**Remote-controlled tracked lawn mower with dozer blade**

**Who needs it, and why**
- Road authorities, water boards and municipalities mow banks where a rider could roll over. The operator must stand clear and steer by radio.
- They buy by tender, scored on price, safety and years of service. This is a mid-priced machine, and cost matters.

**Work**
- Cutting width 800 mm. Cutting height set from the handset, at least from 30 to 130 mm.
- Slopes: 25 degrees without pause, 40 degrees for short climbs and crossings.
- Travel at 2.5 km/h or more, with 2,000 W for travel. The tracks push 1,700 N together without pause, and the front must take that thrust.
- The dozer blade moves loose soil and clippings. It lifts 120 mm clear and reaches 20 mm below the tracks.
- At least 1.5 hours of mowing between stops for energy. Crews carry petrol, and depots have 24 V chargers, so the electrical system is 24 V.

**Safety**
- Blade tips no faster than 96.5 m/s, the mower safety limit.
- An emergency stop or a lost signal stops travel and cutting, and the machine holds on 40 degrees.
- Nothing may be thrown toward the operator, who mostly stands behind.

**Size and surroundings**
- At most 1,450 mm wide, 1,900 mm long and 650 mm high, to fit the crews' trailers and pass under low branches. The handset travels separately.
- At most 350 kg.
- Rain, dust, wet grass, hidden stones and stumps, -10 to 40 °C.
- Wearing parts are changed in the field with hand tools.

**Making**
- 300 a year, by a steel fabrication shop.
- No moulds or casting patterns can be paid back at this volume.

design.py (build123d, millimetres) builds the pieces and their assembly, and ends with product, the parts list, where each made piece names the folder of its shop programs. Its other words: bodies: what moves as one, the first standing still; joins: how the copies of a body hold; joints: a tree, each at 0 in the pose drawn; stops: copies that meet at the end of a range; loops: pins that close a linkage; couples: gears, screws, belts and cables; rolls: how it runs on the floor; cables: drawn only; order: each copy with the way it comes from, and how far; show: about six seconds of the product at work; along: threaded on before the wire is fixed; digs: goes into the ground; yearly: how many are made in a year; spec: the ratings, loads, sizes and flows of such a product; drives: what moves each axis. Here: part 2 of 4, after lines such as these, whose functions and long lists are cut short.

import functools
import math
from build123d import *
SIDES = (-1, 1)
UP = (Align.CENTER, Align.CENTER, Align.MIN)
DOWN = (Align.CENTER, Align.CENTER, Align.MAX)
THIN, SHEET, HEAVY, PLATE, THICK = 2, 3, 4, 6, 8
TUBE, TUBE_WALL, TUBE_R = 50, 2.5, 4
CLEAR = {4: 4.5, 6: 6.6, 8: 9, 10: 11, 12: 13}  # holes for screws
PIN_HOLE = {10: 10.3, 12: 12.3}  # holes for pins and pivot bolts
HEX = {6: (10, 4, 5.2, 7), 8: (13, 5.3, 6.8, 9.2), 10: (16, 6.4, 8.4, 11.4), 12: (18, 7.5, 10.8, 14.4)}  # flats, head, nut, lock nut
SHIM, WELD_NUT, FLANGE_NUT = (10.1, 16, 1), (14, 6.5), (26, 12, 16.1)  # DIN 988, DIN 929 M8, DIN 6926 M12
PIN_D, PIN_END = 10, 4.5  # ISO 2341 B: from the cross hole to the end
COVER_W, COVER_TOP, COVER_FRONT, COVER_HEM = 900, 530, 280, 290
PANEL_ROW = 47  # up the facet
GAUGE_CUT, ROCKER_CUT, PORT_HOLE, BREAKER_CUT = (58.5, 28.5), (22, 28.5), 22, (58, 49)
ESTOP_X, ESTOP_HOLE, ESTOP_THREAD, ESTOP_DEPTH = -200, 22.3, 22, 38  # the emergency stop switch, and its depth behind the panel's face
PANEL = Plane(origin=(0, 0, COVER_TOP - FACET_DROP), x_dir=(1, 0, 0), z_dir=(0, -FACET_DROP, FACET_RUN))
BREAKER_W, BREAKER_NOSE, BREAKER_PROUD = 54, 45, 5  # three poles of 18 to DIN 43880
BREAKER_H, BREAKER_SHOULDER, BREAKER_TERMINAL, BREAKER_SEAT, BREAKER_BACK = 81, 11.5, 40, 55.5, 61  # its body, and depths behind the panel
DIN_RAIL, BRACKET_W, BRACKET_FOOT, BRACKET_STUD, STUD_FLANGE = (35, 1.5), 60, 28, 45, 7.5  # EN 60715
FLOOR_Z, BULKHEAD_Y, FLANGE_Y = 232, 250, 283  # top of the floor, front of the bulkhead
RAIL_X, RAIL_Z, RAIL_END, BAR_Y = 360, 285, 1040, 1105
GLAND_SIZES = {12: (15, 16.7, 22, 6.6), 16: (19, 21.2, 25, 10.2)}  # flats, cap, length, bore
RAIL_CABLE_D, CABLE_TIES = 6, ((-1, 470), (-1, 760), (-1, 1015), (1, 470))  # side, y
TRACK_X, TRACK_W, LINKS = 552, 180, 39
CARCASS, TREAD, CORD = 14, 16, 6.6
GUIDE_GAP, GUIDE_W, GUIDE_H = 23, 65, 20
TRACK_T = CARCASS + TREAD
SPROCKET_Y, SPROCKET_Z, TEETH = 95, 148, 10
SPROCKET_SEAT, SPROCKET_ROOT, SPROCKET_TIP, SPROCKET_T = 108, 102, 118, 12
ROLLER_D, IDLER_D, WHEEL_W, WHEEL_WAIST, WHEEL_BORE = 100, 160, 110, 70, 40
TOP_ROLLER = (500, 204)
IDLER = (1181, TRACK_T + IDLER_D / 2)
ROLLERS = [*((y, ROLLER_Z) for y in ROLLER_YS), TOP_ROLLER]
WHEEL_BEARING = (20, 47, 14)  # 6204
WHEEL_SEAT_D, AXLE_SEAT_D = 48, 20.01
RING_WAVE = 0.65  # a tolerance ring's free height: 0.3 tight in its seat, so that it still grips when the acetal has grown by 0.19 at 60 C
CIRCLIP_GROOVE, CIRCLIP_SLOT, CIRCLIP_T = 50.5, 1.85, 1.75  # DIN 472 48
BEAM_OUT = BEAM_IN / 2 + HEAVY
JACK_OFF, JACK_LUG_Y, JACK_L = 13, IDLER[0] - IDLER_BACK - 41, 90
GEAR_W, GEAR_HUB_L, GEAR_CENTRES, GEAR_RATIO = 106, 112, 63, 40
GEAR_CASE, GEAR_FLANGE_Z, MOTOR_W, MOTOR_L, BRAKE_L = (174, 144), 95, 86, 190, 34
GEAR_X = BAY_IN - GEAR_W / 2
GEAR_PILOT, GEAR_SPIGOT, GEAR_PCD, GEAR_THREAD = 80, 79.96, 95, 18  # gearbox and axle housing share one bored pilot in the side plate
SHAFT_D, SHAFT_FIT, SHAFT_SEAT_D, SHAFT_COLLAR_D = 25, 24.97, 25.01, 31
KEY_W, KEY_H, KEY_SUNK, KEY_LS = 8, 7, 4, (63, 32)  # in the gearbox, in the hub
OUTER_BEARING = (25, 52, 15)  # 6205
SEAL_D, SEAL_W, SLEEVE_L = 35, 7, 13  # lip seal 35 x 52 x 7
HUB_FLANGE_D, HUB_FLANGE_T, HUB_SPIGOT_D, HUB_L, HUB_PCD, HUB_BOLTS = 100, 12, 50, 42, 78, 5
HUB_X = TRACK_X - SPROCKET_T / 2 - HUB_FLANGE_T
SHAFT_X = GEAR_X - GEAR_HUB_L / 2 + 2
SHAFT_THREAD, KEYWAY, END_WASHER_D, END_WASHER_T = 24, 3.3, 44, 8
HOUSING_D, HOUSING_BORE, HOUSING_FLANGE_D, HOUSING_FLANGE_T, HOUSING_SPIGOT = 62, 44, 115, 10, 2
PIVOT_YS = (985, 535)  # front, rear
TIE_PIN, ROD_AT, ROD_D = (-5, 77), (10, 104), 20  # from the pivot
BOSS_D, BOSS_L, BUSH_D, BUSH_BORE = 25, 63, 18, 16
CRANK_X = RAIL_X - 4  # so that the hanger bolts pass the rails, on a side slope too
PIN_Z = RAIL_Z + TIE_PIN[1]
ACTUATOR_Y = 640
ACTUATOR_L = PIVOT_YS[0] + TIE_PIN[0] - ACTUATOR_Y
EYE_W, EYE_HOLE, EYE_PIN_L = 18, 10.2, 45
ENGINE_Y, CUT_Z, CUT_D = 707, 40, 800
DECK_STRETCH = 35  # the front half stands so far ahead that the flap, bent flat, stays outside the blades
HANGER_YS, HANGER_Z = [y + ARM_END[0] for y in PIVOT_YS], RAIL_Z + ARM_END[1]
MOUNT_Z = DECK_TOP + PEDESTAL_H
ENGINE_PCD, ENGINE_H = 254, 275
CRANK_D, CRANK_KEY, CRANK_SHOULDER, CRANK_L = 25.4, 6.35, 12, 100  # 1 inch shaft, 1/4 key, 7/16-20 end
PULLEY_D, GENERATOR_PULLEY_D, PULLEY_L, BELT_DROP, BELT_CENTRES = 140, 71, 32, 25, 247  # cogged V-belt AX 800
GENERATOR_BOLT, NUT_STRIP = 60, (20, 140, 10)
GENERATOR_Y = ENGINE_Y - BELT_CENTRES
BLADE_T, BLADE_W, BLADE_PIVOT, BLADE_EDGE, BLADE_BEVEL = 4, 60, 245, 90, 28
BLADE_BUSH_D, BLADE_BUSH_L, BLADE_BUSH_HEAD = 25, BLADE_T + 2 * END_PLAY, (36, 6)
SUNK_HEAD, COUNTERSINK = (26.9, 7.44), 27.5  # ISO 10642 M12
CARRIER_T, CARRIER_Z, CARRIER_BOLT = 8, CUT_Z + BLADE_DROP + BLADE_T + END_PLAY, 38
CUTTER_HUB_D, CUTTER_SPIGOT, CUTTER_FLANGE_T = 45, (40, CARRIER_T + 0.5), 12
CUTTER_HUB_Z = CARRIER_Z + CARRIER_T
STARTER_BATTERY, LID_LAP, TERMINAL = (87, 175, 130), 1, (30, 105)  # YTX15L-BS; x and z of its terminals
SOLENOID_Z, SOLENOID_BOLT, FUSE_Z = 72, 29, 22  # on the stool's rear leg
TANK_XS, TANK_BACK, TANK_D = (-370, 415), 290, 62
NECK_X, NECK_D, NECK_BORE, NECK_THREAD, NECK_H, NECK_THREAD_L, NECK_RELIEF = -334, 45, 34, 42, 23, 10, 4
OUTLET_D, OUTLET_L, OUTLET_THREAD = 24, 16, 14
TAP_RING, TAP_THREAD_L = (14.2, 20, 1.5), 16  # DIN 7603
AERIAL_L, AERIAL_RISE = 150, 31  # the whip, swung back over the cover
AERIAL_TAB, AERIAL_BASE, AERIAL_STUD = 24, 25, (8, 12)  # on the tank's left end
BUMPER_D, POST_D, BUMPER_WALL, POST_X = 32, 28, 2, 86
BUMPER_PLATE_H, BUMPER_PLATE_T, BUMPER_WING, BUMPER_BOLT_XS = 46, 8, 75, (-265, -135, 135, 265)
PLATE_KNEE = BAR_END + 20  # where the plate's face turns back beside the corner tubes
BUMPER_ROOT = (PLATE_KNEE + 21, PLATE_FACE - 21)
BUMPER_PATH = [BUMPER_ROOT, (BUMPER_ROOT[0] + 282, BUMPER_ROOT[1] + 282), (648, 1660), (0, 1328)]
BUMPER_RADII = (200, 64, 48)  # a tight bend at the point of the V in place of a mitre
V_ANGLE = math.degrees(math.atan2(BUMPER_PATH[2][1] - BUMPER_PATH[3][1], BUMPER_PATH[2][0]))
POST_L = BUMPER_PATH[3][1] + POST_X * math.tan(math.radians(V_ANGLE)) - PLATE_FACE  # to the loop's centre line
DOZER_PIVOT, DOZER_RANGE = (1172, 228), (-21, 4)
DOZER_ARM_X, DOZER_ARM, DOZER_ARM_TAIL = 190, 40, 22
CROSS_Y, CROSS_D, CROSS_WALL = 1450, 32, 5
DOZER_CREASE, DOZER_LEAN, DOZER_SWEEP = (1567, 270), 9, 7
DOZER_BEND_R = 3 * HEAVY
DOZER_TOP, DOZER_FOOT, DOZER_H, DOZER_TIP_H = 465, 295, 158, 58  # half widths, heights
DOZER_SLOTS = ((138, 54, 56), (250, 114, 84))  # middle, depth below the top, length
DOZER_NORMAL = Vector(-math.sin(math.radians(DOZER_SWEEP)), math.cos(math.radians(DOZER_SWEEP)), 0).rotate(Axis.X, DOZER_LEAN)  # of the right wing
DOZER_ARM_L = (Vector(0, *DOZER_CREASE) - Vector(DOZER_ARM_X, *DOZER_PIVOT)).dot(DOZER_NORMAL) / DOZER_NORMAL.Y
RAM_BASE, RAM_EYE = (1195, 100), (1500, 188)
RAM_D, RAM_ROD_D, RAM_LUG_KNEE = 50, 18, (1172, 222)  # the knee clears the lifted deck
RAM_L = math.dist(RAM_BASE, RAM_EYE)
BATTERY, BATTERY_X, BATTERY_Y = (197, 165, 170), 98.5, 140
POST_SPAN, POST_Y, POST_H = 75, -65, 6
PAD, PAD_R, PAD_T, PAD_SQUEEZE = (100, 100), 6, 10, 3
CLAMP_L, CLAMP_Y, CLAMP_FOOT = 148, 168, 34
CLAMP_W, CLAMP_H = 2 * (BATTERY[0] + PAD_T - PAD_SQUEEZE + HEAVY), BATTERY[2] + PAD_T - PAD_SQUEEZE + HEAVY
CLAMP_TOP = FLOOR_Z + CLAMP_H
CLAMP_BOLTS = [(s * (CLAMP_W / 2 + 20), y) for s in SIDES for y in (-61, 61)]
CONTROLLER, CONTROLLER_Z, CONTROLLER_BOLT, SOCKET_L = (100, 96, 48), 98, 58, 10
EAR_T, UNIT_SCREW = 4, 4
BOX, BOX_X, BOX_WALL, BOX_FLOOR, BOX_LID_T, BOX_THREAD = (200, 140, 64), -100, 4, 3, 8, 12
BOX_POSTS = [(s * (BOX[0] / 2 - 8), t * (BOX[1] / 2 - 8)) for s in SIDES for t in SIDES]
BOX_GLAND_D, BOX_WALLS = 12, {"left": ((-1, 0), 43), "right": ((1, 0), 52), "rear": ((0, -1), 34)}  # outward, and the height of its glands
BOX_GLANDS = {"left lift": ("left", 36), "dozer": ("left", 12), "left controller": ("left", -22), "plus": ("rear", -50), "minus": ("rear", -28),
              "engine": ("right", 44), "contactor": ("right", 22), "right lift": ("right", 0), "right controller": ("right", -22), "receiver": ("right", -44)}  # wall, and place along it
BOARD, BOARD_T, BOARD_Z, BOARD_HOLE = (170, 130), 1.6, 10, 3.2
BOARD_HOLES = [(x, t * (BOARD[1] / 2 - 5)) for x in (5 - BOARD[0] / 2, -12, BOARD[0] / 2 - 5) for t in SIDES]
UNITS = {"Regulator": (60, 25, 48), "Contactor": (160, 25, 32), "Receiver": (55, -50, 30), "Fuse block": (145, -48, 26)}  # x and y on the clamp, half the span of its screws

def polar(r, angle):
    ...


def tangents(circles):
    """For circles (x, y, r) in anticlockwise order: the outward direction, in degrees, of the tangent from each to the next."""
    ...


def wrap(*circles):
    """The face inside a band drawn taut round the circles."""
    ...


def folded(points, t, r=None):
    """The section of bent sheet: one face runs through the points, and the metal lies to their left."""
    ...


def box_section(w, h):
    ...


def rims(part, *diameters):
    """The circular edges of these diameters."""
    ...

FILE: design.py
def make_filler_neck():
    """M42 x 2 for the cap."""
    with BuildPart() as neck:
        Cylinder(NECK_D / 2, NECK_H - NECK_THREAD_L - NECK_RELIEF, align=UP)
        Cylinder(NECK_THREAD / 2 - 1.5, NECK_H, align=UP)
        with Locations((0, 0, NECK_H)):
            Cylinder(NECK_THREAD / 2, NECK_THREAD_L, align=DOWN)
        chamfer(rims(neck, NECK_THREAD).group_by(Axis.Z)[-1], 1.2)
        Hole(NECK_BORE / 2)
    return neck.part


def make_tank_outlet():
    """M14 x 1.5 for the fuel tap"""
    with BuildPart() as outlet:
        Cylinder(OUTLET_D / 2, OUTLET_L, align=UP)
        chamfer(outlet.edges().sort_by(Axis.Z)[-1], 0.5)
        Hole(OUTLET_THREAD / 2)
    return outlet.part


# ---------------------------------------------------------------- Bumper and dozer

def bumper_line():
    """The corners of the loop's centre line from its right root to its left one, and the radius of each bend."""
    return BUMPER_PATH + [(-x, y) for x, y in BUMPER_PATH[-2::-1]], BUMPER_RADII + BUMPER_RADII[-2::-1]


def make_bumper_loop():
    corners, radii = bumper_line()
    with BuildPart() as loop:
        with BuildLine() as path:
            FilletPolyline(*corners, radius=radii)
        with BuildSketch(Plane(origin=BUMPER_ROOT, z_dir=(1, 1, 0))):
            Circle(BUMPER_D / 2)
            Circle(BUMPER_D / 2 - BUMPER_WALL, mode=Mode.SUBTRACT)
        sweep(path=path.line)
    return loop.part


def make_bumper_post():
    with BuildPart() as post:
        with BuildSketch(Plane.YZ):
            Circle(POST_D / 2)
            Circle(POST_D / 2 - BUMPER_WALL, mode=Mode.SUBTRACT)
        extrude(amount=POST_L)
        with Locations(Location((POST_L, 0, 0), (0, V_ANGLE, 0))):  # coped to the loop
            Cylinder(BUMPER_D / 2, 120, mode=Mode.SUBTRACT)
            Box(60, 60, 120, align=(Align.MIN, Align.CENTER, Align.CENTER), mode=Mode.SUBTRACT)
    return post.part


def make_bumper_plate():
    run = BUMPER_WING / math.sqrt(2)
    with BuildPart() as plate:
        section = folded([(PLATE_KNEE + run, -run), (PLATE_KNEE, 0), (-PLATE_KNEE, 0), (-PLATE_KNEE - run, -run)], BUMPER_PLATE_T, 1.5 * BUMPER_PLATE_T)
        extrude(section, amount=BUMPER_PLATE_H / 2, both=True)
        with Locations(*[Location((x, 0, 0), (90, 0, 0)) for x in BUMPER_BOLT_XS]):
            Hole(CLEAR[10] / 2, BUMPER_PLATE_T)
    return plate.part


def make_hinge_lug():
    """Hangs under the front bar; its origin is its eye"""
    back, top = BAR_Y - TUBE / 2 - DOZER_PIVOT[0], RAIL_Z - TUBE / 2 - DOZER_PIVOT[1]
    with BuildPart() as lug:
        with BuildSketch():
            add(wrap((0, 0, 18), (-24, top + 6, 14), (back + 14, top, 12)))
            split(bisect_by=Plane.XZ.offset(-top), keep=Keep.TOP)
            Circle(PIN_HOLE[10] / 2, mode=Mode.SUBTRACT)
        extrude(amount=PLATE / 2, both=True)
    return lug.part


def make_ram_lug():
    """Is welded to the underside and the back of the front bar; its origin is its eye"""
    back, top, r = BAR_Y - TUBE / 2 - RAM_BASE[0], RAIL_Z - TUBE / 2 - RAM_BASE[1], 14
    knee, shoulder = (RAM_LUG_KNEE[0] - RAM_BASE[0], RAM_LUG_KNEE[1] - RAM_BASE[1]), (r + 4, top)
    with BuildPart() as lug:
        with BuildSketch() as outline:
            Polygon((r, 0), shoulder, (back, top), (back, top + 36), (back - r, top + 36), (back - r, top - 10), (back + 10, knee[1]), knee, (-r, 0), align=None)
            fillet([outline.vertices().sort_by_distance(p)[0] for p in (knee, shoulder)], 12)
            Circle(r)
            Circle(PIN_HOLE[10] / 2, mode=Mode.SUBTRACT)
        extrude(amount=THICK / 2, both=True)
    return lug.part


def dozer_arm(side):
    """Its front end is sawn to lie on the blade's wing."""
    with BuildPart() as arm:
        extrude(Plane.YZ.offset(-DOZER_ARM_TAIL) * box_section(DOZER_ARM, DOZER_ARM), amount=DOZER_ARM_L + 2 * DOZER_ARM)
        split(bisect_by=Plane(origin=(DOZER_ARM_L, 0, 0), z_dir=(DOZER_NORMAL.Y, -side * DOZER_NORMAL.X, DOZER_NORMAL.Z)), keep=Keep.BOTTOM)
        with BuildSketch(Plane.XZ):
            Circle(BOSS_D / 2)
        extrude(amount=DOZER_ARM, both=True, mode=Mode.SUBTRACT)
    return arm.part


def make_left_dozer_arm():
    return dozer_arm(-1)


def make_right_dozer_arm():
    return dozer_arm(1)


def make_cross_tube():
    with BuildPart() as tube:
        Cylinder(CROSS_D / 2, 2 * DOZER_ARM_X - DOZER_ARM)
        Hole(CROSS_D / 2 - CROSS_WALL)
    return tube.part


def make_dozer_lug():
    """Its origin is its eye"""
    tube = (CROSS_Y - RAM_EYE[0], DOZER_PIVOT[1] - RAM_EYE[1])
    with BuildPart() as lug:
        with BuildSketch():
            add(wrap((0, 0, 14), (*tube, CROSS_D / 2 + THICK + 1)))
            Circle(PIN_HOLE[10] / 2, mode=Mode.SUBTRACT)
            with Locations(tube):
                Circle(CROSS_D / 2 + 0.1, mode=Mode.SUBTRACT)
        extrude(amount=THICK / 2, both=True)
    return lug.part


def make_dozer_blade():
    """A shallow V that gathers toward the middle; its origin is the top of the crease, on the back."""
    run, rise = polar(DOZER_TOP, DOZER_SWEEP)
    with BuildPart() as blade:
        extrude(folded([(-run, rise), (0, 0), (run, rise)], HEAVY, DOZER_BEND_R), amount=DOZER_H, dir=(0, 0, -1))
        for s in SIDES:
            with BuildSketch(Plane.XZ.rotated((0, 0, s * DOZER_SWEEP))):
                Polygon((s * DOZER_FOOT, -DOZER_H), (s * DOZER_TOP, -DOZER_TIP_H), (s * DOZER_TOP, -DOZER_H), align=None)
                for x, depth, length in DOZER_SLOTS:
                    with Locations((s * x, -depth)):
                        SlotOverall(length, 10)
            extrude(amount=2 * HEAVY, both=True, mode=Mode.SUBTRACT)
    return blade.part


# ---------------------------------------------------------------- Electrics

def make_battery_clamp():
    """Holds the batteries down and carries the electrics."""
    half, foot, sole = CLAMP_W / 2, CLAMP_W / 2 + CLAMP_FOOT, HEAVY - CLAMP_H
    with BuildPart() as clamp:
        extrude(Plane.XZ * folded([(foot, sole), (half, sole), (half, 0), (-half, 0), (-half, sole), (-foot, sole)], HEAVY), amount=CLAMP_L / 2, both=True)
        with Locations(*CLAMP_BOLTS):
            Hole(CLEAR[8] / 2)
        with Locations(*[(BOX_X + x, y) for x, y in BOX_POSTS]):
            Hole(CLEAR[UNIT_SCREW] / 2, HEAVY)
        with Locations(*[(x + s * span, y) for x, y, span in UNITS.values() for s in SIDES]):
            Hole(UNIT_SCREW / 2)
        with Locations(*[Location((0, 0, CONTROLLER_Z - CLAMP_H + s * CONTROLLER_BOLT), (0, 90, 0)) for s in SIDES]):
            Hole(UNIT_SCREW / 2, CLAMP_W)
    return clamp.part


def make_battery_pad():
    """Foam, squeezed by 30 %: it takes up the batteries' tolerance."""
    with BuildPart() as pad:
        with BuildSketch():
            RectangleRounded(*PAD, PAD_R)
        extrude(amount=PAD_T)
    return pad.part


def make_control_board():
    with BuildPart() as board:
        Box(*BOARD, BOARD_T, align=UP)
        with Locations(*BOARD_HOLES):
            Hole(BOARD_HOLE / 2)
    return board.part


# ---------------------------------------------------------------- Bought: tracks and gearmotors

def track_wheels(out=0):
    """The circles (y, z, r) that a track lies on, anticlockwise seen from the right."""
    return [(SPROCKET_Y, SPROCKET_Z, SPROCKET_SEAT + out), (*ROLLERS[0], ROLLER_D / 2 + out), (*IDLER, IDLER_D / 2 + out), (*TOP_ROLLER, ROLLER_D / 2 + out)]


def track_places(phase):
    """A place on the track's inner face for each link, counted along its cords from the back of the sprocket; Z points outward."""
    circles, runs = track_wheels(CORD), []
    ways = tangents(circles)
    for k, c in enumerate(circles):
        turn, after = (ways[k] - ways[k - 1]) % 360, circles[(k + 1) % len(circles)]
        runs += [(c[2] * math.radians(turn), c, ways[k - 1], turn), (math.sqrt(math.dist(c[:2], after[:2]) ** 2 - (c[2] - after[2]) ** 2), c, ways[k], 0)]
    length = sum(run[0] for run in runs)
    for link in range(LINKS):
        s = (circles[0][2] * math.radians((180 - ways[-1]) % 360) + (link + phase) * length / LINKS) % length
        for run, c, way, turn in runs:
            if s <= run:
                way += turn * s / run
                y, z = Vector(c[:2]) + Vector(polar(c[2] - CORD, way)) + Vector(polar(0 if turn else s, way + 90)), Vector(0, *polar(1, way))
                yield Location(Plane(origin=(0, y.X, y.Y), x_dir=(1, 0, 0), z_dir=z))
                break
            s -= run


def make_track():
    half, root, pocket = TRACK_W / 2, CARCASS - 5, SPROCKET_TIP - SPROCKET_SEAT + 1
    with BuildPart() as block:  # one ribbed block of the tread
        with BuildSketch(Plane.XY.offset(root)):
            Polygon((13, 2), (23, 0), (25, -29), (55, -29), (57, -6), (half - 0.5, -19), (half - 0.5, 6), (57, 21), (13, 26), align=None)
        extrude(amount=TRACK_T - root + 1, taper=7)
        with BuildSketch(Plane.XZ):
            Polygon((half, CARCASS + 3), (half, TRACK_T + 2), (half - 16, TRACK_T + 2), align=None)
        extrude(amount=40, both=True, mode=Mode.SUBTRACT)
        with Locations(*[(x, -14, TRACK_T - 2) for x in (34, 40, 46)]):
            Box(2, 40, 5, align=UP, mode=Mode.SUBTRACT)
    with BuildPart() as core:  # two guide teeth, and between them the steel bar that the sprocket drives
        for s in SIDES:
            with BuildSketch(Plane.YZ.offset(s * GUIDE_GAP / 2)):
                Polygon((-17, 5), (-7, -GUIDE_H), (7, -GUIDE_H), (17, 5), align=None)
            extrude(amount=(GUIDE_W - GUIDE_GAP) / 2, dir=(s, 0, 0))
        with Locations(Location((0, 0, 3), (0, 90, 0))):
            Cylinder(SPROCKET_SEAT - SPROCKET_ROOT + 3, GUIDE_GAP)
    envelope, other = extrude(Plane.YZ * wrap(*track_wheels(TRACK_T)), amount=half, both=True), block.part.mirror(Plane.YZ)
    blocks = [(place * row) & envelope for row, phase in ((block.part, 0.25), (other, 0.75)) for place in track_places(phase)]
    with BuildPart() as band:
        extrude(Plane.YZ * (wrap(*track_wheels(CARCASS)) - wrap(*track_wheels())), amount=half, both=True)
        extrude(Plane.YZ * wrap(*track_wheels(pocket)), amount=GUIDE_GAP / 2, both=True, mode=Mode.SUBTRACT)
    return band.part.fuse(*[solid for part in blocks for solid in part.solids()], *[place * core.part for place in track_places(0.5)])


WORM_D, ROTOR_D, MOTOR_TOP = 30, 52, GEAR_FLANGE_Z + MOTOR_L


def make_gearbox_case():
    """About its output, which lies along X; the worm stands upright in front of it"""
    length, h = GEAR_CASE
    with BuildPart() as case:
        with BuildSketch(Plane.YZ):
            with Locations(((length - h) / 2, 0)):
                RectangleRounded(length, h, 14)
        extrude(amount=GEAR_W / 2, both=True)
        Cylinder(GEAR_SPIGOT / 2, GEAR_W + 2 * HOUSING_SPIGOT, rotation=(0, 90, 0))
        with BuildSketch(Plane.XY.offset(h / 2)):
            with Locations((0, GEAR_CENTRES)):
                Circle(34)
        extrude(amount=GEAR_FLANGE_Z - h / 2)
        with BuildSketch(Plane.XY.offset(GEAR_FLANGE_Z)):
            with Locations((0, GEAR_CENTRES)):
                RectangleRounded(MOTOR_W, MOTOR_W, 8)
        extrude(amount=-10)
        Cylinder(56, 40, rotation=(0, 90, 0), mode=Mode.SUBTRACT)
        Cylinder(20.05, 2 * GEAR_W, rotation=(0, 90, 0), mode=Mode.SUBTRACT)
        with Locations((0, GEAR_CENTRES, -62)):
            Cylinder(9.55, MOTOR_L, align=UP, mode=Mode.SUBTRACT)
        with Locations((0, GEAR_CENTRES, 0)):
            Cylinder(WORM_D / 2 + 4, 80, mode=Mode.SUBTRACT)
        for s in SIDES:
            with Locations(Location((s * GEAR_W / 2, 0, 0), (0, s * 90, 0))):
                with PolarLocations(GEAR_PCD / 2, 8):
                    Hole(8 / 2, GEAR_THREAD)
    return case.part


def make_worm_wheel():
    with BuildPart() as wheel_part:
        Cylinder(20, GEAR_HUB_L)
        Cylinder(GEAR_CENTRES - WORM_D / 2 - 0.3, 34)
        Hole(SHAFT_D / 2)
        Box(SHAFT_D / 2 + KEYWAY, KEY_W, GEAR_HUB_L, align=(Align.MIN, Align.CENTER, Align.CENTER), mode=Mode.SUBTRACT)
    return wheel_part.part


def make_motor_rotor():
    """Worm, magnet rotor and brake disc on one shaft."""
    with BuildPart() as rotor:
        with Locations((0, 0, -61)):
            Cylinder(9.5, MOTOR_TOP + 81, align=UP)
        Cylinder(WORM_D / 2, 70)
        with Locations((0, 0, GEAR_FLANGE_Z + MOTOR_L / 2)):
            Cylinder(ROTOR_D / 2, MOTOR_L - 40)
        with Locations((0, 0, MOTOR_TOP + 6)):
            Cylinder(30, 6, align=UP)
    return rotor.part


def make_motor_stator():
    with BuildPart() as stator:
        with BuildSketch(Plane.XY.offset(GEAR_FLANGE_Z)) as outline:
            Rectangle(MOTOR_W, MOTOR_W)
            chamfer(outline.vertices(), 10)
        extrude(amount=MOTOR_L)
        with Locations((0, -MOTOR_W / 2, CONTROLLER_Z + FLOOR_Z - SPROCKET_Z - 15)):  # keyed sockets for phases and Hall sensors
            Box(30, 2 * SOCKET_L, 54)
        with Locations((0, 0, GEAR_FLANGE_Z + MOTOR_L / 2)):
            Cylinder(ROTOR_D / 2 + 0.6, MOTOR_L - 30, mode=Mode.SUBTRACT)
        Hole(9.55)
    return stator.part


def make_motor_brake():
    with BuildPart() as brake:
        with Locations((0, 0, MOTOR_TOP)):
            Cylinder(40, BRAKE_L, align=UP)
        chamfer(brake.edges().sort_by(Axis.Z)[-1], 3)
        with Locations((0, 0, MOTOR_TOP + 5.7)):
            Cylinder(31, 6.6, align=UP, mode=Mode.SUBTRACT)
        Cylinder(10, MOTOR_TOP + 22, align=UP, mode=Mode.SUBTRACT)
    return brake.part


# ---------------------------------------------------------------- Bought: engine, about the crankshaft on its mounting face

SHROUD_Z, FAN_R, CROWN_R = 165, 104, 127
DRAIN_HOSE = Plane(origin=(-192, -66, 220), z_dir=(36, 70, 30))
OIL_TUBE = Plane(origin=(-95, -62, 40), z_dir=(-77, -42, 185))
OIL_TUBE_L = 190


def make_engine_block():
    with BuildPart() as block:
        with BuildSketch():
            RectangleRounded(220, 220, 30)
        extrude(amount=55)
        Cylinder(106, SHROUD_Z, align=UP)
        with Locations((0, 160, 85)):
            Box(84, 170, 84)
        with Locations(*[(0, y, 85) for y in range(120, 240, 14)]):  # fins
            Box(124, 4, 118)
        with BuildSketch(Plane.XZ.offset(-245)):  # valve cover
            with Locations((0, 85)):
                RectangleRounded(104, 96, 20)
        extrude(amount=-24, taper=10)
        with Locations((-90, 130, 105), (90, 130, 105)):  # inlet and exhaust ports
            Cylinder(17, 106, rotation=(0, 90, 0))
        with Locations((0, 0, 14)):
            Cylinder(88, 130, align=UP, mode=Mode.SUBTRACT)
        Hole(17.55)
        with Locations(Rotation(180, 0, 0)):
            with PolarLocations(ENGINE_PCD / 2, 4, 45):
                Hole(10 / 2, 28)
    return block.part


def make_crankshaft():
    """With its webs, flywheel and fan."""
    with BuildPart() as crank:
        with Locations((0, 0, -CRANK_SHOULDER)):
            Cylinder(17.5, 230, align=UP)
            Cylinder(CRANK_D / 2 - 0.02, CRANK_L - CRANK_SHOULDER, align=DOWN)
        with Locations((0, 0, 15), (0, 0, 121)):
            Cylinder(70, 22, align=UP)
        with Locations((0, 0, SHROUD_Z + 6)):
            Cylinder(FAN_R - 6, 42, align=UP)
        with Locations((0, 0, SHROUD_Z + 48)):
            with PolarLocations(76, 14):
                Box(38, 3, 36, rotation=(0, 0, 25), align=UP)
        with BuildSketch(Plane.YZ.offset(CRANK_D / 2 - CRANK_KEY / 2)):
            with Locations((0, -(CRANK_L + CRANK_SHOULDER) / 2)):
                SlotOverall(80, CRANK_KEY, rotation=90)
        extrude(amount=CRANK_KEY, mode=Mode.SUBTRACT)
        with Locations(Location((0, 0, -CRANK_L), (180, 0, 0))):
            Hole(11.1 / 2, 32)
    return crank.part


def shroud_body(wall):
    rows = ((SHROUD_Z - wall, 140, 92, 205), (205, 141, 92, 205), (236, 136, 84, 200), (252 - wall / 2, 128, 75, 194), (258 - wall, 119, 66, 185))  # height, radius, the nose's corners
    with BuildPart(mode=Mode.PRIVATE) as shell:
        for z, r, x, y in rows:
            with BuildSketch(Plane.XY.offset(z)):
                add(wrap((0, 0, min(r, CROWN_R) - wall if wall else r), (x, y, 30 - wall), (-x, y, 30 - wall)))
        loft()
    return shell.part


def make_engine_shroud():
    with BuildPart() as ledge:  # runs from the flanks down to a point at the back
        with BuildSketch(Plane.XZ):
            Polygon((0, 208), (150, 256), (150, 270), (-150, 270), (-150, 256), align=None)
        extrude(amount=150)
        Cylinder(CROWN_R, ENGINE_H, align=UP, mode=Mode.SUBTRACT)
    with BuildPart() as shroud:
        add(shroud_body(0))
        add(ledge.part, mode=Mode.SUBTRACT)
        add(shroud_body(4), mode=Mode.SUBTRACT)
        with Locations((0, 0, SHROUD_Z)):  # the floor that is screwed to the crankcase
            Cylinder(138.5, 3, align=UP)
        with Locations((0, 0, 256)):
            Cylinder(FAN_R + 11, 5, align=UP)
        with BuildSketch(Plane.XY.offset(256.5)):  # sunk panel on the nose
            Polygon((-62, 98), (62, 98), (56, 203), (-56, 203), align=None)
            Circle(FAN_R + 13, mode=Mode.SUBTRACT)
        extrude(amount=5, mode=Mode.SUBTRACT)
        Hole(FAN_R - 2)
    return shroud.part


def make_fan_grille():
    with BuildPart() as grille:
        with BuildSketch(Plane.XY.offset(ENGINE_H - 4)):
            for r in range(FAN_R - 12, 30, -11):
                Circle(r + 2)
                Circle(r - 2, mode=Mode.SUBTRACT)
        extrude(amount=3)
        with BuildSketch(Plane.XY.offset(ENGINE_H - 5)):
            Circle(19)
            with PolarLocations(FAN_R / 2 + 8, 10):
                Rectangle(FAN_R - 14, 3.5)
            with PolarLocations(FAN_R - 23, 10, 18):  # half spokes between them
                Rectangle(48, 3.5)
        extrude(amount=5)
        with BuildSketch(Plane.XY.offset(261)):
            Circle(FAN_R + 5)
            Circle(FAN_R - 2, mode=Mode.SUBTRACT)
        extrude(amount=ENGINE_H - 261)
        with Locations((0, 0, 261)):  # three clips on its rim
            with PolarLocations(FAN_R + 6, 3, -126):
                Box(8, 8, 11, align=UP)
    return grille.part


def make_air_cleaner():
    """With the carburettor's elbow, the fuel pump and the oil drain hose."""
    with BuildPart() as cleaner:
        with BuildSketch(Plane.XY.offset(85)):
            add(wrap((-165, 42, 22), (-165, 170, 22), (-192, 182, 20), (-211, 160, 22), (-211, 42, 22)))
        extrude(amount=155)
        fillet(cleaner.faces().sort_by(Axis.Z)[-1].edges(), 16)
        with BuildSketch(Plane.YZ.offset(-204), Plane.YZ.offset(-188), Plane.YZ.offset(-172)):  # three flutes over the lid's top and back
            with Locations((10, 190)):
                Rectangle(153, 60, align=(Align.MIN, Align.MIN))
            with Locations((122, 188)):
                RectangleRounded(200, 100, 14, mode=Mode.SUBTRACT)
        extrude(amount=2.5, both=True, mode=Mode.SUBTRACT)
        with BuildSketch(Plane.XY.offset(170)):  # the lid's rim
            add(wrap((-166, 41, 23), (-166, 171, 23), (-192, 184, 22), (-212, 161, 24), (-212, 41, 24)))
        extrude(amount=6)
        with Locations((-176, 208, 170)):  # the lid's knob
            Cylinder(15, 52, align=UP)
            Cylinder(7, 70, align=UP)
        with Locations((-176, 208, 222)):
            Box(36, 8, 14, rotation=(0, 0, 30), align=UP)
        with Locations((-192, -20, 170)):
            Box(10, 100, 30)
        with Locations((-192, -66, 155)):
            Cylinder(19, 76, align=UP)
        with BuildSketch(DRAIN_HOSE):
            Circle(8)
        extrude(amount=78)
    return cleaner.part


def make_drain_cap():
    with BuildPart() as cap:
        with BuildSketch(DRAIN_HOSE.offset(78)):
            Circle(11)
        extrude(amount=32)
    return cap.part


def make_drain_clip():
    """The hose clip under the drain cap."""
    with BuildPart() as clip:
        with BuildSketch(DRAIN_HOSE.offset(66)):
            Circle(9.5)
            with Locations((0, -11)):
                Rectangle(16, 6)
            Circle(8, mode=Mode.SUBTRACT)
        extrude(amount=9)
    return clip.part


def make_oil_tube():
    with BuildPart() as tube:
        with BuildSketch(OIL_TUBE):
            Circle(13)
        extrude(amount=OIL_TUBE_L)
        with Locations((0, 0, 55)):
            Box(400, 400, 100, align=DOWN, mode=Mode.SUBTRACT)
        Cylinder(106, SHROUD_Z, align=UP, mode=Mode.SUBTRACT)
    return tube.part


def make_oil_cap():
    with BuildPart() as cap:
        with BuildSketch(OIL_TUBE.offset(OIL_TUBE_L)):
            Circle(23)
        extrude(amount=15)
        fillet(cap.faces().sort_by(Axis(OIL_TUBE.origin, OIL_TUBE.z_dir))[-1].edges(), 3)
    return cap.part


def make_muffler():
    with BuildPart() as muffler:
        with BuildSketch(Plane.XZ.offset(-40)):  # wire guard
            with Locations((172, 125)):
                RectangleRounded(58, 136, 22)
                RectangleRounded(52, 130, 19, mode=Mode.SUBTRACT)
        extrude(amount=-172)
        with Locations(*[(172, y, 125) for y in range(61, 200, 42)]):
            with Locations((-20, 0, 56), *[(20, 0, z) for z in (-56, -18, 18, 56)]):
                Box(36, 38, 32, mode=Mode.SUBTRACT)
        with BuildSketch(Plane.XZ.offset(-52)):
            with Locations((166, 120)):
                RectangleRounded(44, 110, 18)
        extrude(amount=-148)
        with Locations((166, 215, 90)):
            Cylinder(11, 40, rotation=(90, 0, 0))
    return muffler.part


def make_starter_motor():
    with BuildPart() as starter:
        with Locations((105, -78, 55)):
            Cylinder(30, 100, align=UP)
        Cylinder(106, SHROUD_Z, align=UP, mode=Mode.SUBTRACT)
    return starter.part


def pulley_rim(d):
    """Half the section of a rim for an A belt, about the belt's middle."""
    top = d / 2 + 3.3
    return [(top - 16, -9), (top, -9), (top, -6.5), (top - 11, -2.5), (top - 11, 2.5), (top, 6.5), (top, 9), (top - 16, 9)]


def make_engine_pulley():
    with BuildPart() as pulley:
        with BuildSketch(Plane.XZ):
            Polygon(*pulley_rim(PULLEY_D), align=None)
        revolve(axis=Axis.Z)
        Cylinder(PULLEY_D / 2 - 10, 6)
        with Locations((0, 0, BELT_DROP - CRANK_SHOULDER)):
            Cylinder(CUTTER_HUB_D / 2, PULLEY_L, align=DOWN)
        Hole(CRANK_D / 2)
        Box(CRANK_D / 2 + KEYWAY, CRANK_KEY, 60, align=(Align.MIN, Align.CENTER, Align.CENTER), mode=Mode.SUBTRACT)
    return pulley.part


def make_v_belt():
    pitch_line = wrap((0, 0, PULLEY_D / 2), (0, -BELT_CENTRES, GENERATOR_PULLEY_D / 2)).wire()
    with BuildPart() as belt:
        with BuildSketch(Plane.YZ):
            Polygon(*[(PULLEY_D / 2 + out, z) for out, z in ((3.3, -6.5), (3.3, 6.5), (-4.7, 3.59), (-4.7, -3.59))], align=None)
        sweep(path=pitch_line)
    return belt.part


def make_generator_case():
    with BuildPart() as case:
        with BuildSketch():
            RectangleRounded(142, 142, 12)
            with GridLocations(2 * GENERATOR_BOLT, 2 * GENERATOR_BOLT, 2, 2):
                Circle(CLEAR[8] / 2, mode=Mode.SUBTRACT)
        extrude(amount=10)
        Cylinder(62, 125, align=UP)
        with Locations((0, 0, 20)):
            with PolarLocations(64, 20):
                Box(8, 4, 90, align=UP)
        with Locations((0, 0, 19)):
            Cylinder(42.6, 92, align=UP, mode=Mode.SUBTRACT)
        Cylinder(8.55, 120, align=UP, mode=Mode.SUBTRACT)
    return case.part


def make_generator_rotor():
    """With its pulley."""
    with BuildPart() as rotor:
        with BuildSketch(Plane.XZ):
            with Locations((0, -BELT_DROP)):
                Polygon(*pulley_rim(GENERATOR_PULLEY_D), align=None)
        revolve(axis=Axis.Z)
        with Locations((0, 0, -BELT_DROP)):
            Cylinder(GENERATOR_PULLEY_D / 2 - 10, 18)
        with Locations((0, 0, -BELT_DROP - 14)):
            Cylinder(8.5, 157, align=UP)
        with Locations((0, 0, 20)):
            Cylinder(42, 90, align=UP)
    return rotor.part


# ---------------------------------------------------------------- Bought: actuators, along Z from the rear pin, which lies along X

def eye(z, d=24, w=EYE_W):
    with BuildPart(mode=Mode.PRIVATE) as part:
        with Locations(Location((0, 0, z), (0, 90, 0))):
            Cylinder(d / 2, w)
    return part.part


def make_actuator_gearbox():
    with BuildPart() as gearbox:
        with BuildSketch(Plane.XY.offset(19)):
            RectangleRounded(48, 52, 6)
        extrude(amount=62)
        Cylinder(21, 126, align=UP)
        Box(60, 60, 19, align=UP, mode=Mode.SUBTRACT)
        with BuildSketch(Plane.YZ.offset(-8)):  # the motor, turned inward
            with Locations((-18, 45)):
                Circle(26)
        extrude(amount=110)
        with BuildSketch(Plane.YZ.offset(24), Plane.YZ.offset(94)):  # its flange and its end cap
            with Locations((-18, 45)):
                Circle(27)
        extrude(amount=12)
        with Locations((0, 0, 100)):
            Cylinder(12.1, 30, align=UP, mode=Mode.SUBTRACT)
    return gearbox.part


def make_actuator_clevis():
    with BuildPart() as clevis:
        add(eye(0))
        Box(EYE_W, 24, 14, align=UP)
        with BuildSketch(Plane.XY.offset(14)):
            RectangleRounded(48, 52, 6)
        extrude(amount=5)
        add(eye(0, EYE_HOLE, 60), mode=Mode.SUBTRACT)
    return clevis.part


def make_actuator_tube():
    with BuildPart() as tube:
        with Locations((0, 0, 126)):
            Cylinder(18, 126, align=UP)
        chamfer(tube.edges().sort_by(Axis.Z)[-1], 2)
        Hole(12.1)
    return tube.part


def push_rod(pin, length, d):
    with BuildPart() as rod:
        with Locations((0, 0, pin - 14)):
            Cylinder(d / 2, length, align=DOWN)
            Box(EYE_W - 4, 12, 14, align=UP)
        add(eye(pin))
        add(eye(pin, EYE_HOLE, 60), mode=Mode.SUBTRACT)
    return rod.part


def make_actuator_rod():
    return push_rod(ACTUATOR_L, 190, 24)


def make_dozer_actuator_case():
    with BuildPart() as case:
        add(eye(0))
        Box(EYE_W, 24, 28, align=UP)
        with Locations((0, 0, 28)):
            Cylinder(RAM_D / 2, 180, align=UP)
            Cylinder(RAM_ROD_D / 2 + 5, 204, align=UP)
        with Locations((0, 0, 125)):
            Cylinder(RAM_ROD_D / 2 + 0.1, 120, align=UP, mode=Mode.SUBTRACT)
        add(eye(0, EYE_HOLE, 60), mode=Mode.SUBTRACT)
    return case.part


def make_dozer_actuator_rod():
    return push_rod(RAM_L, 125, RAM_ROD_D)


# ---------------------------------------------------------------- Bought: batteries, electrics, fuel fittings

def make_battery():
    with BuildPart() as battery:
        Box(*BATTERY, align=UP)
        fillet(battery.edges().filter_by(Axis.Z), 5)
        with Locations(*[(s * POST_SPAN, POST_Y, BATTERY[2]) for s in SIDES]):
            Cylinder(8, POST_H, align=UP)
    return battery.part


def make_starter_battery():
    """Its terminals lie on the side away from the muffler, and are drawn as studs on its ends"""
    w, l, h = STARTER_BATTERY
    with BuildPart() as battery:
        Box(w - 2 * LID_LAP, l - 2 * LID_LAP, h - 10, align=UP)
        fillet(battery.edges().filter_by(Axis.Z), 4)
        fillet(battery.faces().sort_by(Axis.Z)[0].edges(), 3.5)
        with Locations((TERMINAL[0], 0, TERMINAL[1])):
            Cylinder(5, l + 14, rotation=(90, 0, 0))
    return battery.part


def make_starter_battery_lid():
    w, l, h = STARTER_BATTERY
    with BuildPart() as lid:
        with BuildSketch(Plane.XY.offset(h - 10)):
            RectangleRounded(w, l, 5)
        extrude(amount=10)
        chamfer(lid.faces().sort_by(Axis.Z)[-1].edges(), 2)
    return lid.part


def footed_box(span, w, l, h, fins=0, screw=UNIT_SCREW):
    """A unit with two screw ears, along X."""
    with BuildPart() as unit:
        with BuildSketch():
            SlotCenterToCenter(2 * span, 16)
            with GridLocations(2 * span, 0, 2, 1):
                Circle(CLEAR[screw] / 2, mode=Mode.SUBTRACT)
        extrude(amount=EAR_T)
        Box(w, l, h, align=UP)
        if fins:
            with Locations((0, 0, h)):
                with GridLocations(0, l / (fins + 1), 1, fins):
                    Box(w, l / (fins + 1) / 2, 10, align=DOWN, mode=Mode.SUBTRACT)
    return unit.part


def make_motor_controller():
    w, l, h = CONTROLLER
    with BuildPart() as controller:
        add(footed_box(CONTROLLER_BOLT, w, l, h, 9))
        with Locations((0, l / 2, 22)):  # a row of keyed sockets
            Box(w - 6, 2 * SOCKET_L, 24)
    return controller.part


def make_regulator():
    return footed_box(UNITS["Regulator"][2], 80, 78, 34, 8)


def make_receiver():
    return footed_box(UNITS["Receiver"][2], 44, 28, 14)


def make_fuse_block():
    return footed_box(UNITS["Fuse block"][2], 36, 30, 22)

def box_gland(name):
    """A gland's place on the outside of the control box."""
    wall, along = BOX_GLANDS[name]
    (x, y), z = BOX_WALLS[wall]
    return Plane(origin=(x * BOX[0] / 2 or along, y * BOX[1] / 2 or along, z), z_dir=(x, y, 0))


def make_control_box():
    """Its corner posts have blind threads for the lid and, from below, for the clamp; its walls are tapped for the glands."""
    w, l, h = BOX
    with BuildPart() as box:
        with BuildSketch():
            RectangleRounded(w, l, 8)
        extrude(amount=h)
        with BuildSketch(Plane.XY.offset(BOX_FLOOR)):
            RectangleRounded(w - 2 * BOX_WALL, l - 2 * BOX_WALL, 4)
            with Locations(*BOX_POSTS):
                Circle(6, mode=Mode.SUBTRACT)
        extrude(amount=h, mode=Mode.SUBTRACT)
        with Locations(*BOARD_HOLES):
            Cylinder(3.5, BOARD_Z, align=UP)
            with Locations((0, 0, BOARD_Z)):
                Hole(3 / 2, BOARD_Z - BOX_FLOOR)
        with Locations(*BOX_POSTS):
            with Locations((0, 0, h), Rotation(180, 0, 0)):
                Hole(UNIT_SCREW / 2, BOX_THREAD)
        with Locations(*map(box_gland, BOX_GLANDS)):
            Hole(BOX_GLAND_D / 2, BOX_WALL + 1)
    return box.part


def make_box_lid():
    """Its cord seal is not drawn"""
    with BuildPart() as lid:
        with BuildSketch():
            RectangleRounded(*BOX[:2], 8)
        extrude(amount=BOX_LID_T)
        chamfer(lid.faces().sort_by(Axis.Z)[-1].edges(), 1.5)
        with BuildSketch():
            RectangleRounded(BOX[0] - 2 * BOX_WALL, BOX[1] - 2 * BOX_WALL, 4)
            with Locations(*BOX_POSTS):
                Circle(6, mode=Mode.SUBTRACT)
        extrude(amount=BOX_LID_T - BOX_FLOOR, mode=Mode.SUBTRACT)
        with Locations(*[(x, y, BOX_LID_T) for x, y in BOX_POSTS]):
            CounterBoreHole(CLEAR[UNIT_SCREW] / 2, 4, BOX_LID_T - HEAVY)
    return lid.part


def make_aerial():
    """A whip on a swivel, with a stud under its base."""
    d, length = AERIAL_STUD
    with BuildPart() as aerial:
        Cylinder(d / 2, length, align=DOWN)
        add(hexagon(14, 4))
        Cylinder(5, AERIAL_BASE, align=UP)
        with Locations((0, 0, AERIAL_BASE)):
            Cylinder(6, 11, rotation=(0, 90, 0))
            Cone(4, 2.2, AERIAL_L, rotation=(90 - AERIAL_RISE, 0, 0), align=UP)
    return aerial.part


def studded(span, w, h, screw=UNIT_SCREW):
    with BuildPart() as unit:
        add(footed_box(span, w, w, h, screw=screw))
        with Locations(*[(s * 13, 0, h) for s in SIDES]):
            Cylinder(3, 14, align=UP)
            Cylinder(6, 5, align=UP)
    return unit.part


def make_contactor():
    return studded(UNITS["Contactor"][2], 48, 56)


def make_starter_solenoid():
    return studded(SOLENOID_BOLT, 42, 40, 6)


def snap_body(cut, rim, rim_t, depth):
    """A panel part that snaps into its cut-out from the front."""
    with BuildPart(mode=Mode.PRIVATE) as part:
        with BuildSketch():
            RectangleRounded(*rim, 1.5)
        extrude(amount=rim_t)
        Box(cut[0] - 0.4, cut[1] - 0.4, depth, align=DOWN)
        with BuildSketch(Plane.YZ):
            edge = cut[1] / 2
            Polygon((edge - 0.3, -THIN - 0.1), (edge + 0.5, -THIN - 0.1), (edge - 0.3, -11), align=None)
            mirror(about=Plane.YZ)
        extrude(amount=5, both=True)
    return part.part


def make_gauge_case():
    with BuildPart() as case:
        add(snap_body(GAUGE_CUT, (61, 33), 2.5, 14))
        add(make_gauge_display(), mode=Mode.SUBTRACT)
        with Locations((0, 2, 1.5)):
            Box(46, 14, 2, align=UP, mode=Mode.SUBTRACT)
        with Locations((5, -11, 2.5), (19, -11, 2.5)):
            Box(9, 4.5, 1, align=UP)
    return case.part


def make_gauge_display():
    with BuildPart() as display:
        with Locations((0, 2, 1.5)):
            Box(50, 18, 2, align=DOWN)
    return display.part


def make_rocker_case():
    with BuildPart() as case:
        add(snap_body(ROCKER_CUT, (25, 31), 2.2, 17))
        with Locations((0, 0, -3)):
            Box(20, 26, 10, align=UP, mode=Mode.SUBTRACT)
        with Locations(*[(x, y, -17) for x in (-5.5, 5.5) for y in (0, 10)]):
            Box(6.3, 0.8, 9, align=DOWN)
    return case.part


def make_rocker():
    with BuildPart() as rocker:
        with BuildSketch(Plane.YZ):
            Polygon((-12.5, -3), (12.5, -3), (12.5, 3), (0, 3), (-12.5, 6.5), align=None)
        extrude(amount=9.7, both=True)
    return rocker.part


def make_charging_socket():
    """Under its rubber cap."""
    with BuildPart() as socket:
        Cylinder(14, 5, align=UP)
        fillet(socket.edges().sort_by(Axis.Z)[-1], 2)
        Cylinder(PORT_HOLE / 2 - 1, 24, align=DOWN)
        Cylinder(PORT_HOLE / 2 - 0.2, THIN - 0.2, align=DOWN)
    return socket.part


def make_stop_switch():
    """With its yellow collar; its contacts pass through the panel's hole."""
    with BuildPart() as switch:
        Cylinder(25, 3, align=UP)
        Cylinder(ESTOP_THREAD / 2, 18, align=DOWN)
        Cylinder(9.5, ESTOP_DEPTH, align=DOWN)
    return switch.part


def make_stop_button():
    with BuildPart() as button:
        with Locations((0, 0, 3)):
            Cylinder(12, 12, align=UP)
        with Locations((0, 0, 15)):
            Cylinder(20, 10, align=UP)
        fillet(button.edges().sort_by(Axis.Z)[-1], 3)
    return button.part


def make_breaker_frame():
    with BuildPart() as frame:
        add(snap_body(BREAKER_CUT, (62, 54), 3, BREAKER_SHOULDER - 0.5))
        Box(BREAKER_W + 0.4, BREAKER_NOSE + 0.4, 2 * BREAKER_SHOULDER, mode=Mode.SUBTRACT)
    return frame.part


def make_breaker():
    """Only its nose stands through the panel. Its sprung rail latch is drawn as two hooks"""
    nose, half, edge, hook = BREAKER_NOSE / 2, BREAKER_H / 2, DIN_RAIL[0] / 2 + 0.1, -BREAKER_SEAT - DIN_RAIL[1] - 0.05
    with BuildPart() as breaker:
        with BuildSketch(Plane.YZ):
            Polygon((0, BREAKER_PROUD), (0, -BREAKER_SEAT), (edge, -BREAKER_SEAT), (edge, hook), (edge - 0.7, hook), (edge + 0.4, -BREAKER_BACK), (edge + 2, -BREAKER_BACK), (edge + 2, -BREAKER_TERMINAL),
                    (edge + 3.5, -BREAKER_TERMINAL), (edge + 3.5, -BREAKER_BACK), (half, -BREAKER_BACK), (half, -BREAKER_SHOULDER), (nose, -BREAKER_SHOULDER), (nose, BREAKER_PROUD), align=None)
            mirror(about=Plane.YZ)
        extrude(amount=BREAKER_W / 2, both=True)
        add(make_breaker_lever(), mode=Mode.SUBTRACT)
        with Locations((-9, 0, BREAKER_PROUD), (9, 0, BREAKER_PROUD)):  # the seams between its poles
            Box(0.8, BREAKER_NOSE, 1, mode=Mode.SUBTRACT)
        with Locations((0, 0, -BREAKER_SHOULDER)):  # the terminal screws lie sunk
            with GridLocations(BREAKER_W / 3, nose + half, 3, 2):
                Hole(3.5, 8)
    return breaker.part


def make_breaker_lever():
    with BuildPart() as lever:
        with Locations(*[(x, -9, 5) for x in (-18, 0, 18)]):
            Box(11, 14, 6, align=UP)
            Cylinder(7, 11, rotation=(0, 90, 0))
        with Locations((0, -9, 0)):
            Cylinder(2, 51, rotation=(0, 90, 0))
        with Locations((0, -3, 9)):
            Box(50, 7, 6, align=UP)
    return lever.part


def make_filler_cap():
    with BuildPart() as cap:
        Cylinder(32, 15, align=UP)
        fillet(cap.edges().sort_by(Axis.Z)[-1], 6)
        Cylinder(12, 23, align=UP)
        fillet(cap.edges().sort_by(Axis.Z)[-1], 3)
        Cylinder(NECK_THREAD / 2, NECK_THREAD_L, align=UP, mode=Mode.SUBTRACT)
    return cap.part


def make_fuel_tap():
    with BuildPart() as tap:
        Cylinder(OUTLET_THREAD / 2, TAP_THREAD_L, align=DOWN)
        with BuildSketch():
            RegularPolygon(9.5, 6, major_radius=False)
        extrude(amount=8)
        Cylinder(8, 34, align=UP)
        with Locations((0, 0, 24)):
            Cylinder(3.5, 22, rotation=(0, 90, 0), align=UP)
        with Locations((0, 0, 34)):
            Box(6, 26, 8, align=UP)
        with Locations((0, 0, 24)):  # the passage, open
            Cylinder(2.5, 24 + TAP_THREAD_L, align=DOWN, mode=Mode.SUBTRACT)
            Cylinder(2, 22, rotation=(0, 90, 0), align=UP, mode=Mode.SUBTRACT)
    return tap.part


def make_gland(d):
    flats, cap, length, bore = GLAND_SIZES[d]
    with BuildPart() as gland:
        with Locations((0, 0, 5.5)):
            Cylinder(cap / 2, length - 5.5, align=UP)
        fillet(gland.edges().sort_by(Axis.Z)[-1], 0.28 * d)
        Cylinder(min(d, 0.8 * flats) / 2, 5.5, align=UP)
        add(hexagon(flats, 3.5))
        Cylinder(d / 2, 8, align=DOWN)
        Hole(bore / 2)
    return gland.part


def make_cable_tie():
    """Drawn round a rail and the cables on it."""
    corner, r, t = TUBE / 2 - TUBE_R, RAIL_CABLE_D / 2, 1.3
    circles = [(-corner, corner, TUBE_R), (-corner, -corner, TUBE_R), (corner, -corner, TUBE_R), (corner, corner, TUBE_R), *[(CRANK_X - RAIL_X - s * r, TUBE / 2 + r + 0.5, r) for s in SIDES]]
    with BuildPart() as tie:
        with BuildSketch(Plane.XZ):
            add(wrap(*[(x, z, radius + t) for x, z, radius in circles]))
            add(wrap(*circles), mode=Mode.SUBTRACT)
        extrude(amount=2.4, both=True)
        with Locations((0, 0, -TUBE / 2)):
            Box(8, 7.9, 5.6, align=DOWN)
    return tie.part


# ---------------------------------------------------------------- Bought: the handset, standing on its feet with its face to -Y

HANDSET_D, HANDSET_RELIEF = 46, 2
GIMBALS = [(s * 47, 94) for s in SIDES]


def handset_panels():
    """The dark fields of its face."""
    with BuildSketch(mode=Mode.PRIVATE) as panels:
        with Locations(*GIMBALS):
            Circle(23)
        with Locations((0, 27)):
            RectangleRounded(58, 30, 2)
        with Locations((-39, 27), (39, 27)):
            RectangleRounded(13, 32, 2)
        with Locations((0, 97)):
            RectangleRounded(29, 36, 6)
        for s in SIDES:
            Polygon(*[(s * x, z) for x, z in ((30, 124), (66, 124), (62, 136), (24, 138))][::s], align=None)
        with Locations((0, 159)):
            Trapezoid(44, 11, 65)
    return panels.sketch


@functools.cache
def make_handset_body():
    with BuildPart() as body:
        with BuildSketch(Plane.XZ) as outline:
            Polygon((-66, 5), (66, 5), (76, 30), (79, 90), (73, 146), (30, 154), (-30, 154), (-73, 146), (-79, 90), (-76, 30), align=None)
            fillet(outline.vertices(), 14)
        extrude(amount=-HANDSET_D)
        fillet(body.faces().filter_by(Axis.Y).edges(), 6)
        with BuildSketch(Plane.XZ) as hump:  # the aerial's hump
            with Locations((0, 156)):
                Trapezoid(66, 24, 68)
            fillet(hump.vertices().group_by(Axis.Y)[-1], 6)
        extrude(amount=-30)
        with Locations(*[(s * 54, HANDSET_D / 2, 0) for s in SIDES]):
            Box(12, HANDSET_D - 6, 10, align=UP)
        with BuildSketch(Plane.XZ):  # raised: a ring round each stick, the screen's bezel, and the shield between the switches
            with Locations(*GIMBALS):
                Circle(25.5)
            with Locations((0, 28)):
                RectangleRounded(100, 36, 4)
            Polygon((-13, 56), (13, 56), (19, 80), (19, 116), (26, 122), (19, 142), (-19, 142), (-26, 122), (-19, 116), (-19, 80), align=None)
        extrude(amount=HANDSET_RELIEF)
        with BuildSketch(Plane.XY.offset(71)):  # the eye for its neck strap
            RectangleRounded(18, 20, 5)
            with Locations((0, -5.5)):
                SlotOverall(8, 3.5, mode=Mode.SUBTRACT)
        extrude(amount=4)
        with BuildSketch(Plane.XZ):  # grooves across the grips
            with Locations(*[(s * 66, z) for s in SIDES for z in (26, 38, 50)]):
                SlotOverall(26, 4)
        extrude(amount=-1.5, mode=Mode.SUBTRACT)
        extrude(Plane.XZ * handset_panels(), amount=5, both=True, mode=Mode.SUBTRACT)
    return body.part


def make_handset_face():
    with BuildPart() as face:
        extrude(Plane.XZ.offset(-5) * handset_panels(), amount=3)
    return face.part


def make_handset_controls():
    """Sticks, switches, keys and the carrying handle."""
    with BuildPart() as controls:
        for places, d, length in ((GIMBALS, 7, 30), ([(s * 50, 130) for s in SIDES], 6, 16), ([(s * 39, z) for s in SIDES for z in (17, 27, 37)], 7, 4), ([(0, 97)], 11, 4)):
            with BuildSketch(Plane.XZ.offset(-2)):
                with Locations(*places):
                    Circle(d / 2)
            extrude(amount=length)
        with BuildSketch(Plane.XZ):
            with Locations((-10, 125), (10, 125)):
                Circle(5.5)
        extrude(amount=8 + HANDSET_RELIEF)
        with BuildLine(Plane.XZ.offset(-36)) as handle:
            FilletPolyline((-45, 146), (-45, 178), (45, 178), (45, 146), radius=9)
        with BuildSketch(Plane(origin=(-45, 36, 146))):
            Circle(2.8)
        sweep(path=handle.line)
        for s in SIDES:
            with BuildSketch(Plane(origin=(s * 64, 14, 142), z_dir=(s * 0.5, -0.2, 1))):
                Circle(2.5)
            extrude(amount=26)
        add(make_handset_body(), mode=Mode.SUBTRACT)
    return controls.part


# ---------------------------------------------------------------- Bought: bearings, seals, keys and fasteners

def make_ring(bore, d, width):
    with BuildPart() as ring:
        Cylinder(d / 2, width, align=UP)
        Hole(bore / 2)
    return ring.part


def make_bearing_rings(bore, d, width):
    return make_ring(bore, bore + 8.6, width), make_ring(bore + 9, d, width)


def make_tolerance_ring():
    """A split band of spring steel between bearing and seat, drawn at its free height and without its waves"""
    _, d, width = WHEEL_BEARING
    middle = (d + WHEEL_SEAT_D) / 2
    return make_ring(middle - RING_WAVE, middle + RING_WAVE, width)


def make_shaft_seal():
    r, outer = SEAL_D / 2, OUTER_BEARING[1] / 2
    with BuildPart() as seal:
        with BuildSketch(Plane.XZ):
            Polygon((r, 0.3), (outer, 0), (outer, SEAL_W), (outer - 2, SEAL_W), (outer - 2, 2), (r + 2.5, 2), (r + 2.5, 6.5), (r, 5), (r + 1.2, 2), (r, 0.8), align=None)
        revolve(axis=Axis.Z)
    return seal.part


def make_pivot_bush():
    with BuildPart() as bush:
        Cylinder(12, 1, align=UP)
        Cylinder(BUSH_D / 2 + 0.03, 16, align=DOWN)
        Hole(BUSH_BORE / 2 + 0.03)
    return bush.part


def make_circlip():
    r, gap = CIRCLIP_GROOVE / 2, 7.3
    with BuildPart() as clip:
        with BuildSketch():
            Circle(r)
            with Locations((0, -0.9)):
                Circle(r - 3.5, mode=Mode.SUBTRACT)
            with Locations((-6.2, 4.1 - r), (6.2, 4.1 - r)):  # lugs for the pliers
                Circle(2.6)
                Circle(1.25, mode=Mode.SUBTRACT)
            Rectangle(gap, 2 * r, align=(Align.CENTER, Align.MAX), mode=Mode.SUBTRACT)
        extrude(amount=CIRCLIP_T)
    return clip.part


def make_clevis_pin(length):
    with BuildPart() as pin:
        Cylinder(PIN_D / 2, length, align=DOWN)
        Cylinder(9, 4, align=UP)
        chamfer(pin.faces().sort_by(Axis.Z)[0].edges() + pin.faces().sort_by(Axis.Z)[-1].edges(), 0.8)
        with Locations(Location((0, 0, PIN_END - length), (90, 0, 0))):
            Hole(3.2 / 2)
    return pin.part


def make_split_pin():
    """Half-round wire, folded to an eye; its legs run down through a clevis pin, and are bent open behind it."""
    d, length, longer, eye_w, eye_h, turn = 2.8, 20, 3.2, 5.6, 6.4, math.radians(60)
    gap = 0.01 * d
    r, h = (eye_w - d) / 2 + gap, eye_h - eye_w / 2
    foot_r = (h * h + gap * gap - r * r) / (2 * (r - gap))
    x, z = (foot_r + gap) * r / (foot_r + r), foot_r * h / (foot_r + r)
    with BuildPart() as pin:
        for side, leg_l in ((1, length + longer), (-1, length)):
            with BuildSketch() as section:
                Circle(d / 2)
                with Locations((side * (gap - d), 0)):
                    Rectangle(2 * d, 2 * d, mode=Mode.SUBTRACT)
            knee, tail = (side * (gap + d - d * math.cos(turn)), -PIN_D - d * math.sin(turn)), leg_l - PIN_D - d * turn
            with BuildLine(Plane.XZ) as leg:
                Line((side * gap, 0), (side * gap, -PIN_D))
                TangentArc((side * gap, -PIN_D), knee, tangent=(0, -1))
                Line(knee, (knee[0] + side * tail * math.sin(turn), knee[1] - tail * math.cos(turn)))
            sweep(section.sketch, path=leg.line)
        with BuildLine(Plane.XZ) as loop:
            foot = TangentArc((-gap, 0), (-x, z), tangent=(0, 1))
            crown = TangentArc((-x, z), (x, z), tangent=foot % 1)
            TangentArc((x, z), (gap, 0), tangent=crown % 1)
        sweep(section.sketch, path=loop.line)
    return pin.part


def make_key(w, h, length):
    with BuildPart() as key:
        with BuildSketch(Plane.YZ):
            SlotOverall(length, w, rotation=90)
        extrude(amount=h)
    return key.part


@functools.cache
def hexagon(flats, h):
    with BuildPart(mode=Mode.PRIVATE) as prism:
        with BuildSketch():
            RegularPolygon(flats / 2, 6, major_radius=False)
        extrude(amount=h)
        Cone(flats / 2 + 1.732 * h, flats / 2 - 0.1, h, align=UP, mode=Mode.INTERSECT)
    return prism.part


def make_bolt(d, length, head=None, flange=0):
    with BuildPart() as bolt:
        add(hexagon(*(head or HEX[d][:2])))
        Cylinder(d / 2, length, align=DOWN)
        chamfer(bolt.faces().sort_by(Axis.Z)[0].edges(), 0.6)
        if flange:
            Cylinder(flange / 2, 1.6, align=UP)
    return bolt.part


def make_nut(d, lock=False):
    flats, _, h, locked = HEX[d]
    with BuildPart() as nut:
        add(hexagon(flats, h))
        if lock:
            Cylinder(0.45 * flats, locked, align=UP)
        Hole(d / 2)
    return nut.part


def make_flange_nut(d):
    (flange, h, locked), flats = FLANGE_NUT, HEX[d][0]
    with BuildPart() as nut:
        add(hexagon(flats, h))
        Cylinder(0.45 * flats, locked, align=UP)
        Cylinder(flange / 2, 1.8, align=UP)
        with Locations((0, 0, 1.8)):
            Cone(flange / 2, flats / 2 - 0.5, 2, align=UP)
        Hole(d / 2)
    return nut.part


def make_sunk_screw(d, length):
    head, h = SUNK_HEAD
    with BuildPart() as screw:
        Cone(d / 2, head / 2, h, align=DOWN)
        Cylinder(d / 2, length, align=DOWN)
        chamfer(screw.faces().sort_by(Axis.Z)[0].edges(), 1.2)
        with BuildSketch():
            RegularPolygon(4, 6, major_radius=False)
        extrude(amount=-4.3, mode=Mode.SUBTRACT)
    return screw.part


def make_weld_stud(d, length):
    with BuildPart() as stud:
        Cylinder(STUD_FLANGE / 2, 1, align=UP)
        Cylinder(d / 2, length, align=UP)
        chamfer(stud.edges().group_by(Axis.Z)[-1], 0.5)
    return stud.part


def make_thin_nut(d, flats, h):
    with BuildPart() as nut:
        add(hexagon(flats, h))
        Hole(d / 2)
    return nut.part


def make_cap_screw(d, length):
    head, key = {3: (5.5, 2.5), 4: (7, 3), 8: (13, 6)}[d]
    with BuildPart() as screw:
        Cylinder(head / 2, d, align=UP)
        Cylinder(d / 2, length, align=DOWN)
        with BuildSketch(Plane.XY.offset(d)):
            RegularPolygon(key / 2, 6, major_radius=False)
        extrude(amount=-0.55 * d, mode=Mode.SUBTRACT)
    return screw.part


# ---------------------------------------------------------------- Places

def at(x, y, z, way=(0, 0, 1), x_dir=None):
    """A place whose Z points along way: out of the work for a screw's head, a nut or a washer."""
    return Location(Plane(origin=(x, y, z), x_dir=x_dir, z_dir=way))


def across(x, y, z, side):
    return at(x, y, z, (side, 0, 0), (0, -1, 0))


def upright(x, y, z):
    """For a plate that is drawn as seen from the right."""
    return at(x, y, z, (1, 0, 0), (0, 1, 0))


def on_panel(x, lift=0):
    return Location(PANEL) * Pos(x, PANEL_ROW, lift)


UNDER = Rotation(180, 0, 0)
WHEELS = [(s * TRACK_X, *place) for s in SIDES for place in ROLLERS] + [(s * TRACK_X, *IDLER) for s in SIDES]
PIVOTS = [(s, s * CRANK_X, y, RAIL_Z) for y in PIVOT_YS for s in SIDES] + [(s, s * DOZER_ARM_X, *DOZER_PIVOT) for s in SIDES]
TIE_PINS = [(s, y + TIE_PIN[0], PIN_Z) for y in PIVOT_YS for s in SIDES]
HANGERS = [(s, y, HANGER_Z) for y in HANGER_YS for s in SIDES]
EYES = [(s, s * CRANK_X, ACTUATOR_Y, PIN_Z) for s in SIDES] + [(1, -POST_X, *place) for place in (RAM_BASE, RAM_EYE)]
RAM_WAY = [0, *((b - a) / RAM_L for a, b in zip(RAM_BASE, RAM_EYE))]

if __name__ == "__main__":
    deck, engine, generator = Pos(0, ENGINE_Y, 0), Pos(0, ENGINE_Y, MOUNT_Z), Pos(0, GENERATOR_Y, MOUNT_Z)
    tank, clamp, handset = Pos(0, TANK_BACK, COVER_TOP), Pos(0, CLAMP_Y, CLAMP_TOP), Location((84, 212, COVER_TOP), (0, 0, 4))
    axles = lambda x: [across(s * x, SPROCKET_Y, SPROCKET_Z, s) for s in SIDES]
    shaft_ends = [across(s * (SHAFT_X - 2), SPROCKET_Y, SPROCKET_Z, -s) for s in SIDES] + axles(HUB_X + HUB_L)
    spigot_end = deck * Pos(0, 0, CUTTER_HUB_Z - CUTTER_SPIGOT[1]) * UNDER
    motors = [Pos(s * GEAR_X, SPROCKET_Y + GEAR_CENTRES, SPROCKET_Z) for s in SIDES]
    jacks = [(s * TRACK_X + t * (BEAM_OUT + JACK_OFF), IDLER[1]) for s in SIDES for t in SIDES]
    actuators = [at(s * CRANK_X, ACTUATOR_Y, PIN_Z, (0, 1, 0), (-s, 0, 0)) for s in SIDES]
    ram = at(-POST_X, *RAM_BASE, RAM_WAY, (1, 0, 0))
    blades = [deck * Rotation(0, 0, a) * Pos(BLADE_PIVOT, 0, 0) for a in (0, 180)]
    blade_bushes = [p * Pos(0, 0, CARRIER_Z - BLADE_BUSH_L) for p in blades]
    deck_front = deck * Pos(0, DECK_STRETCH, 0)
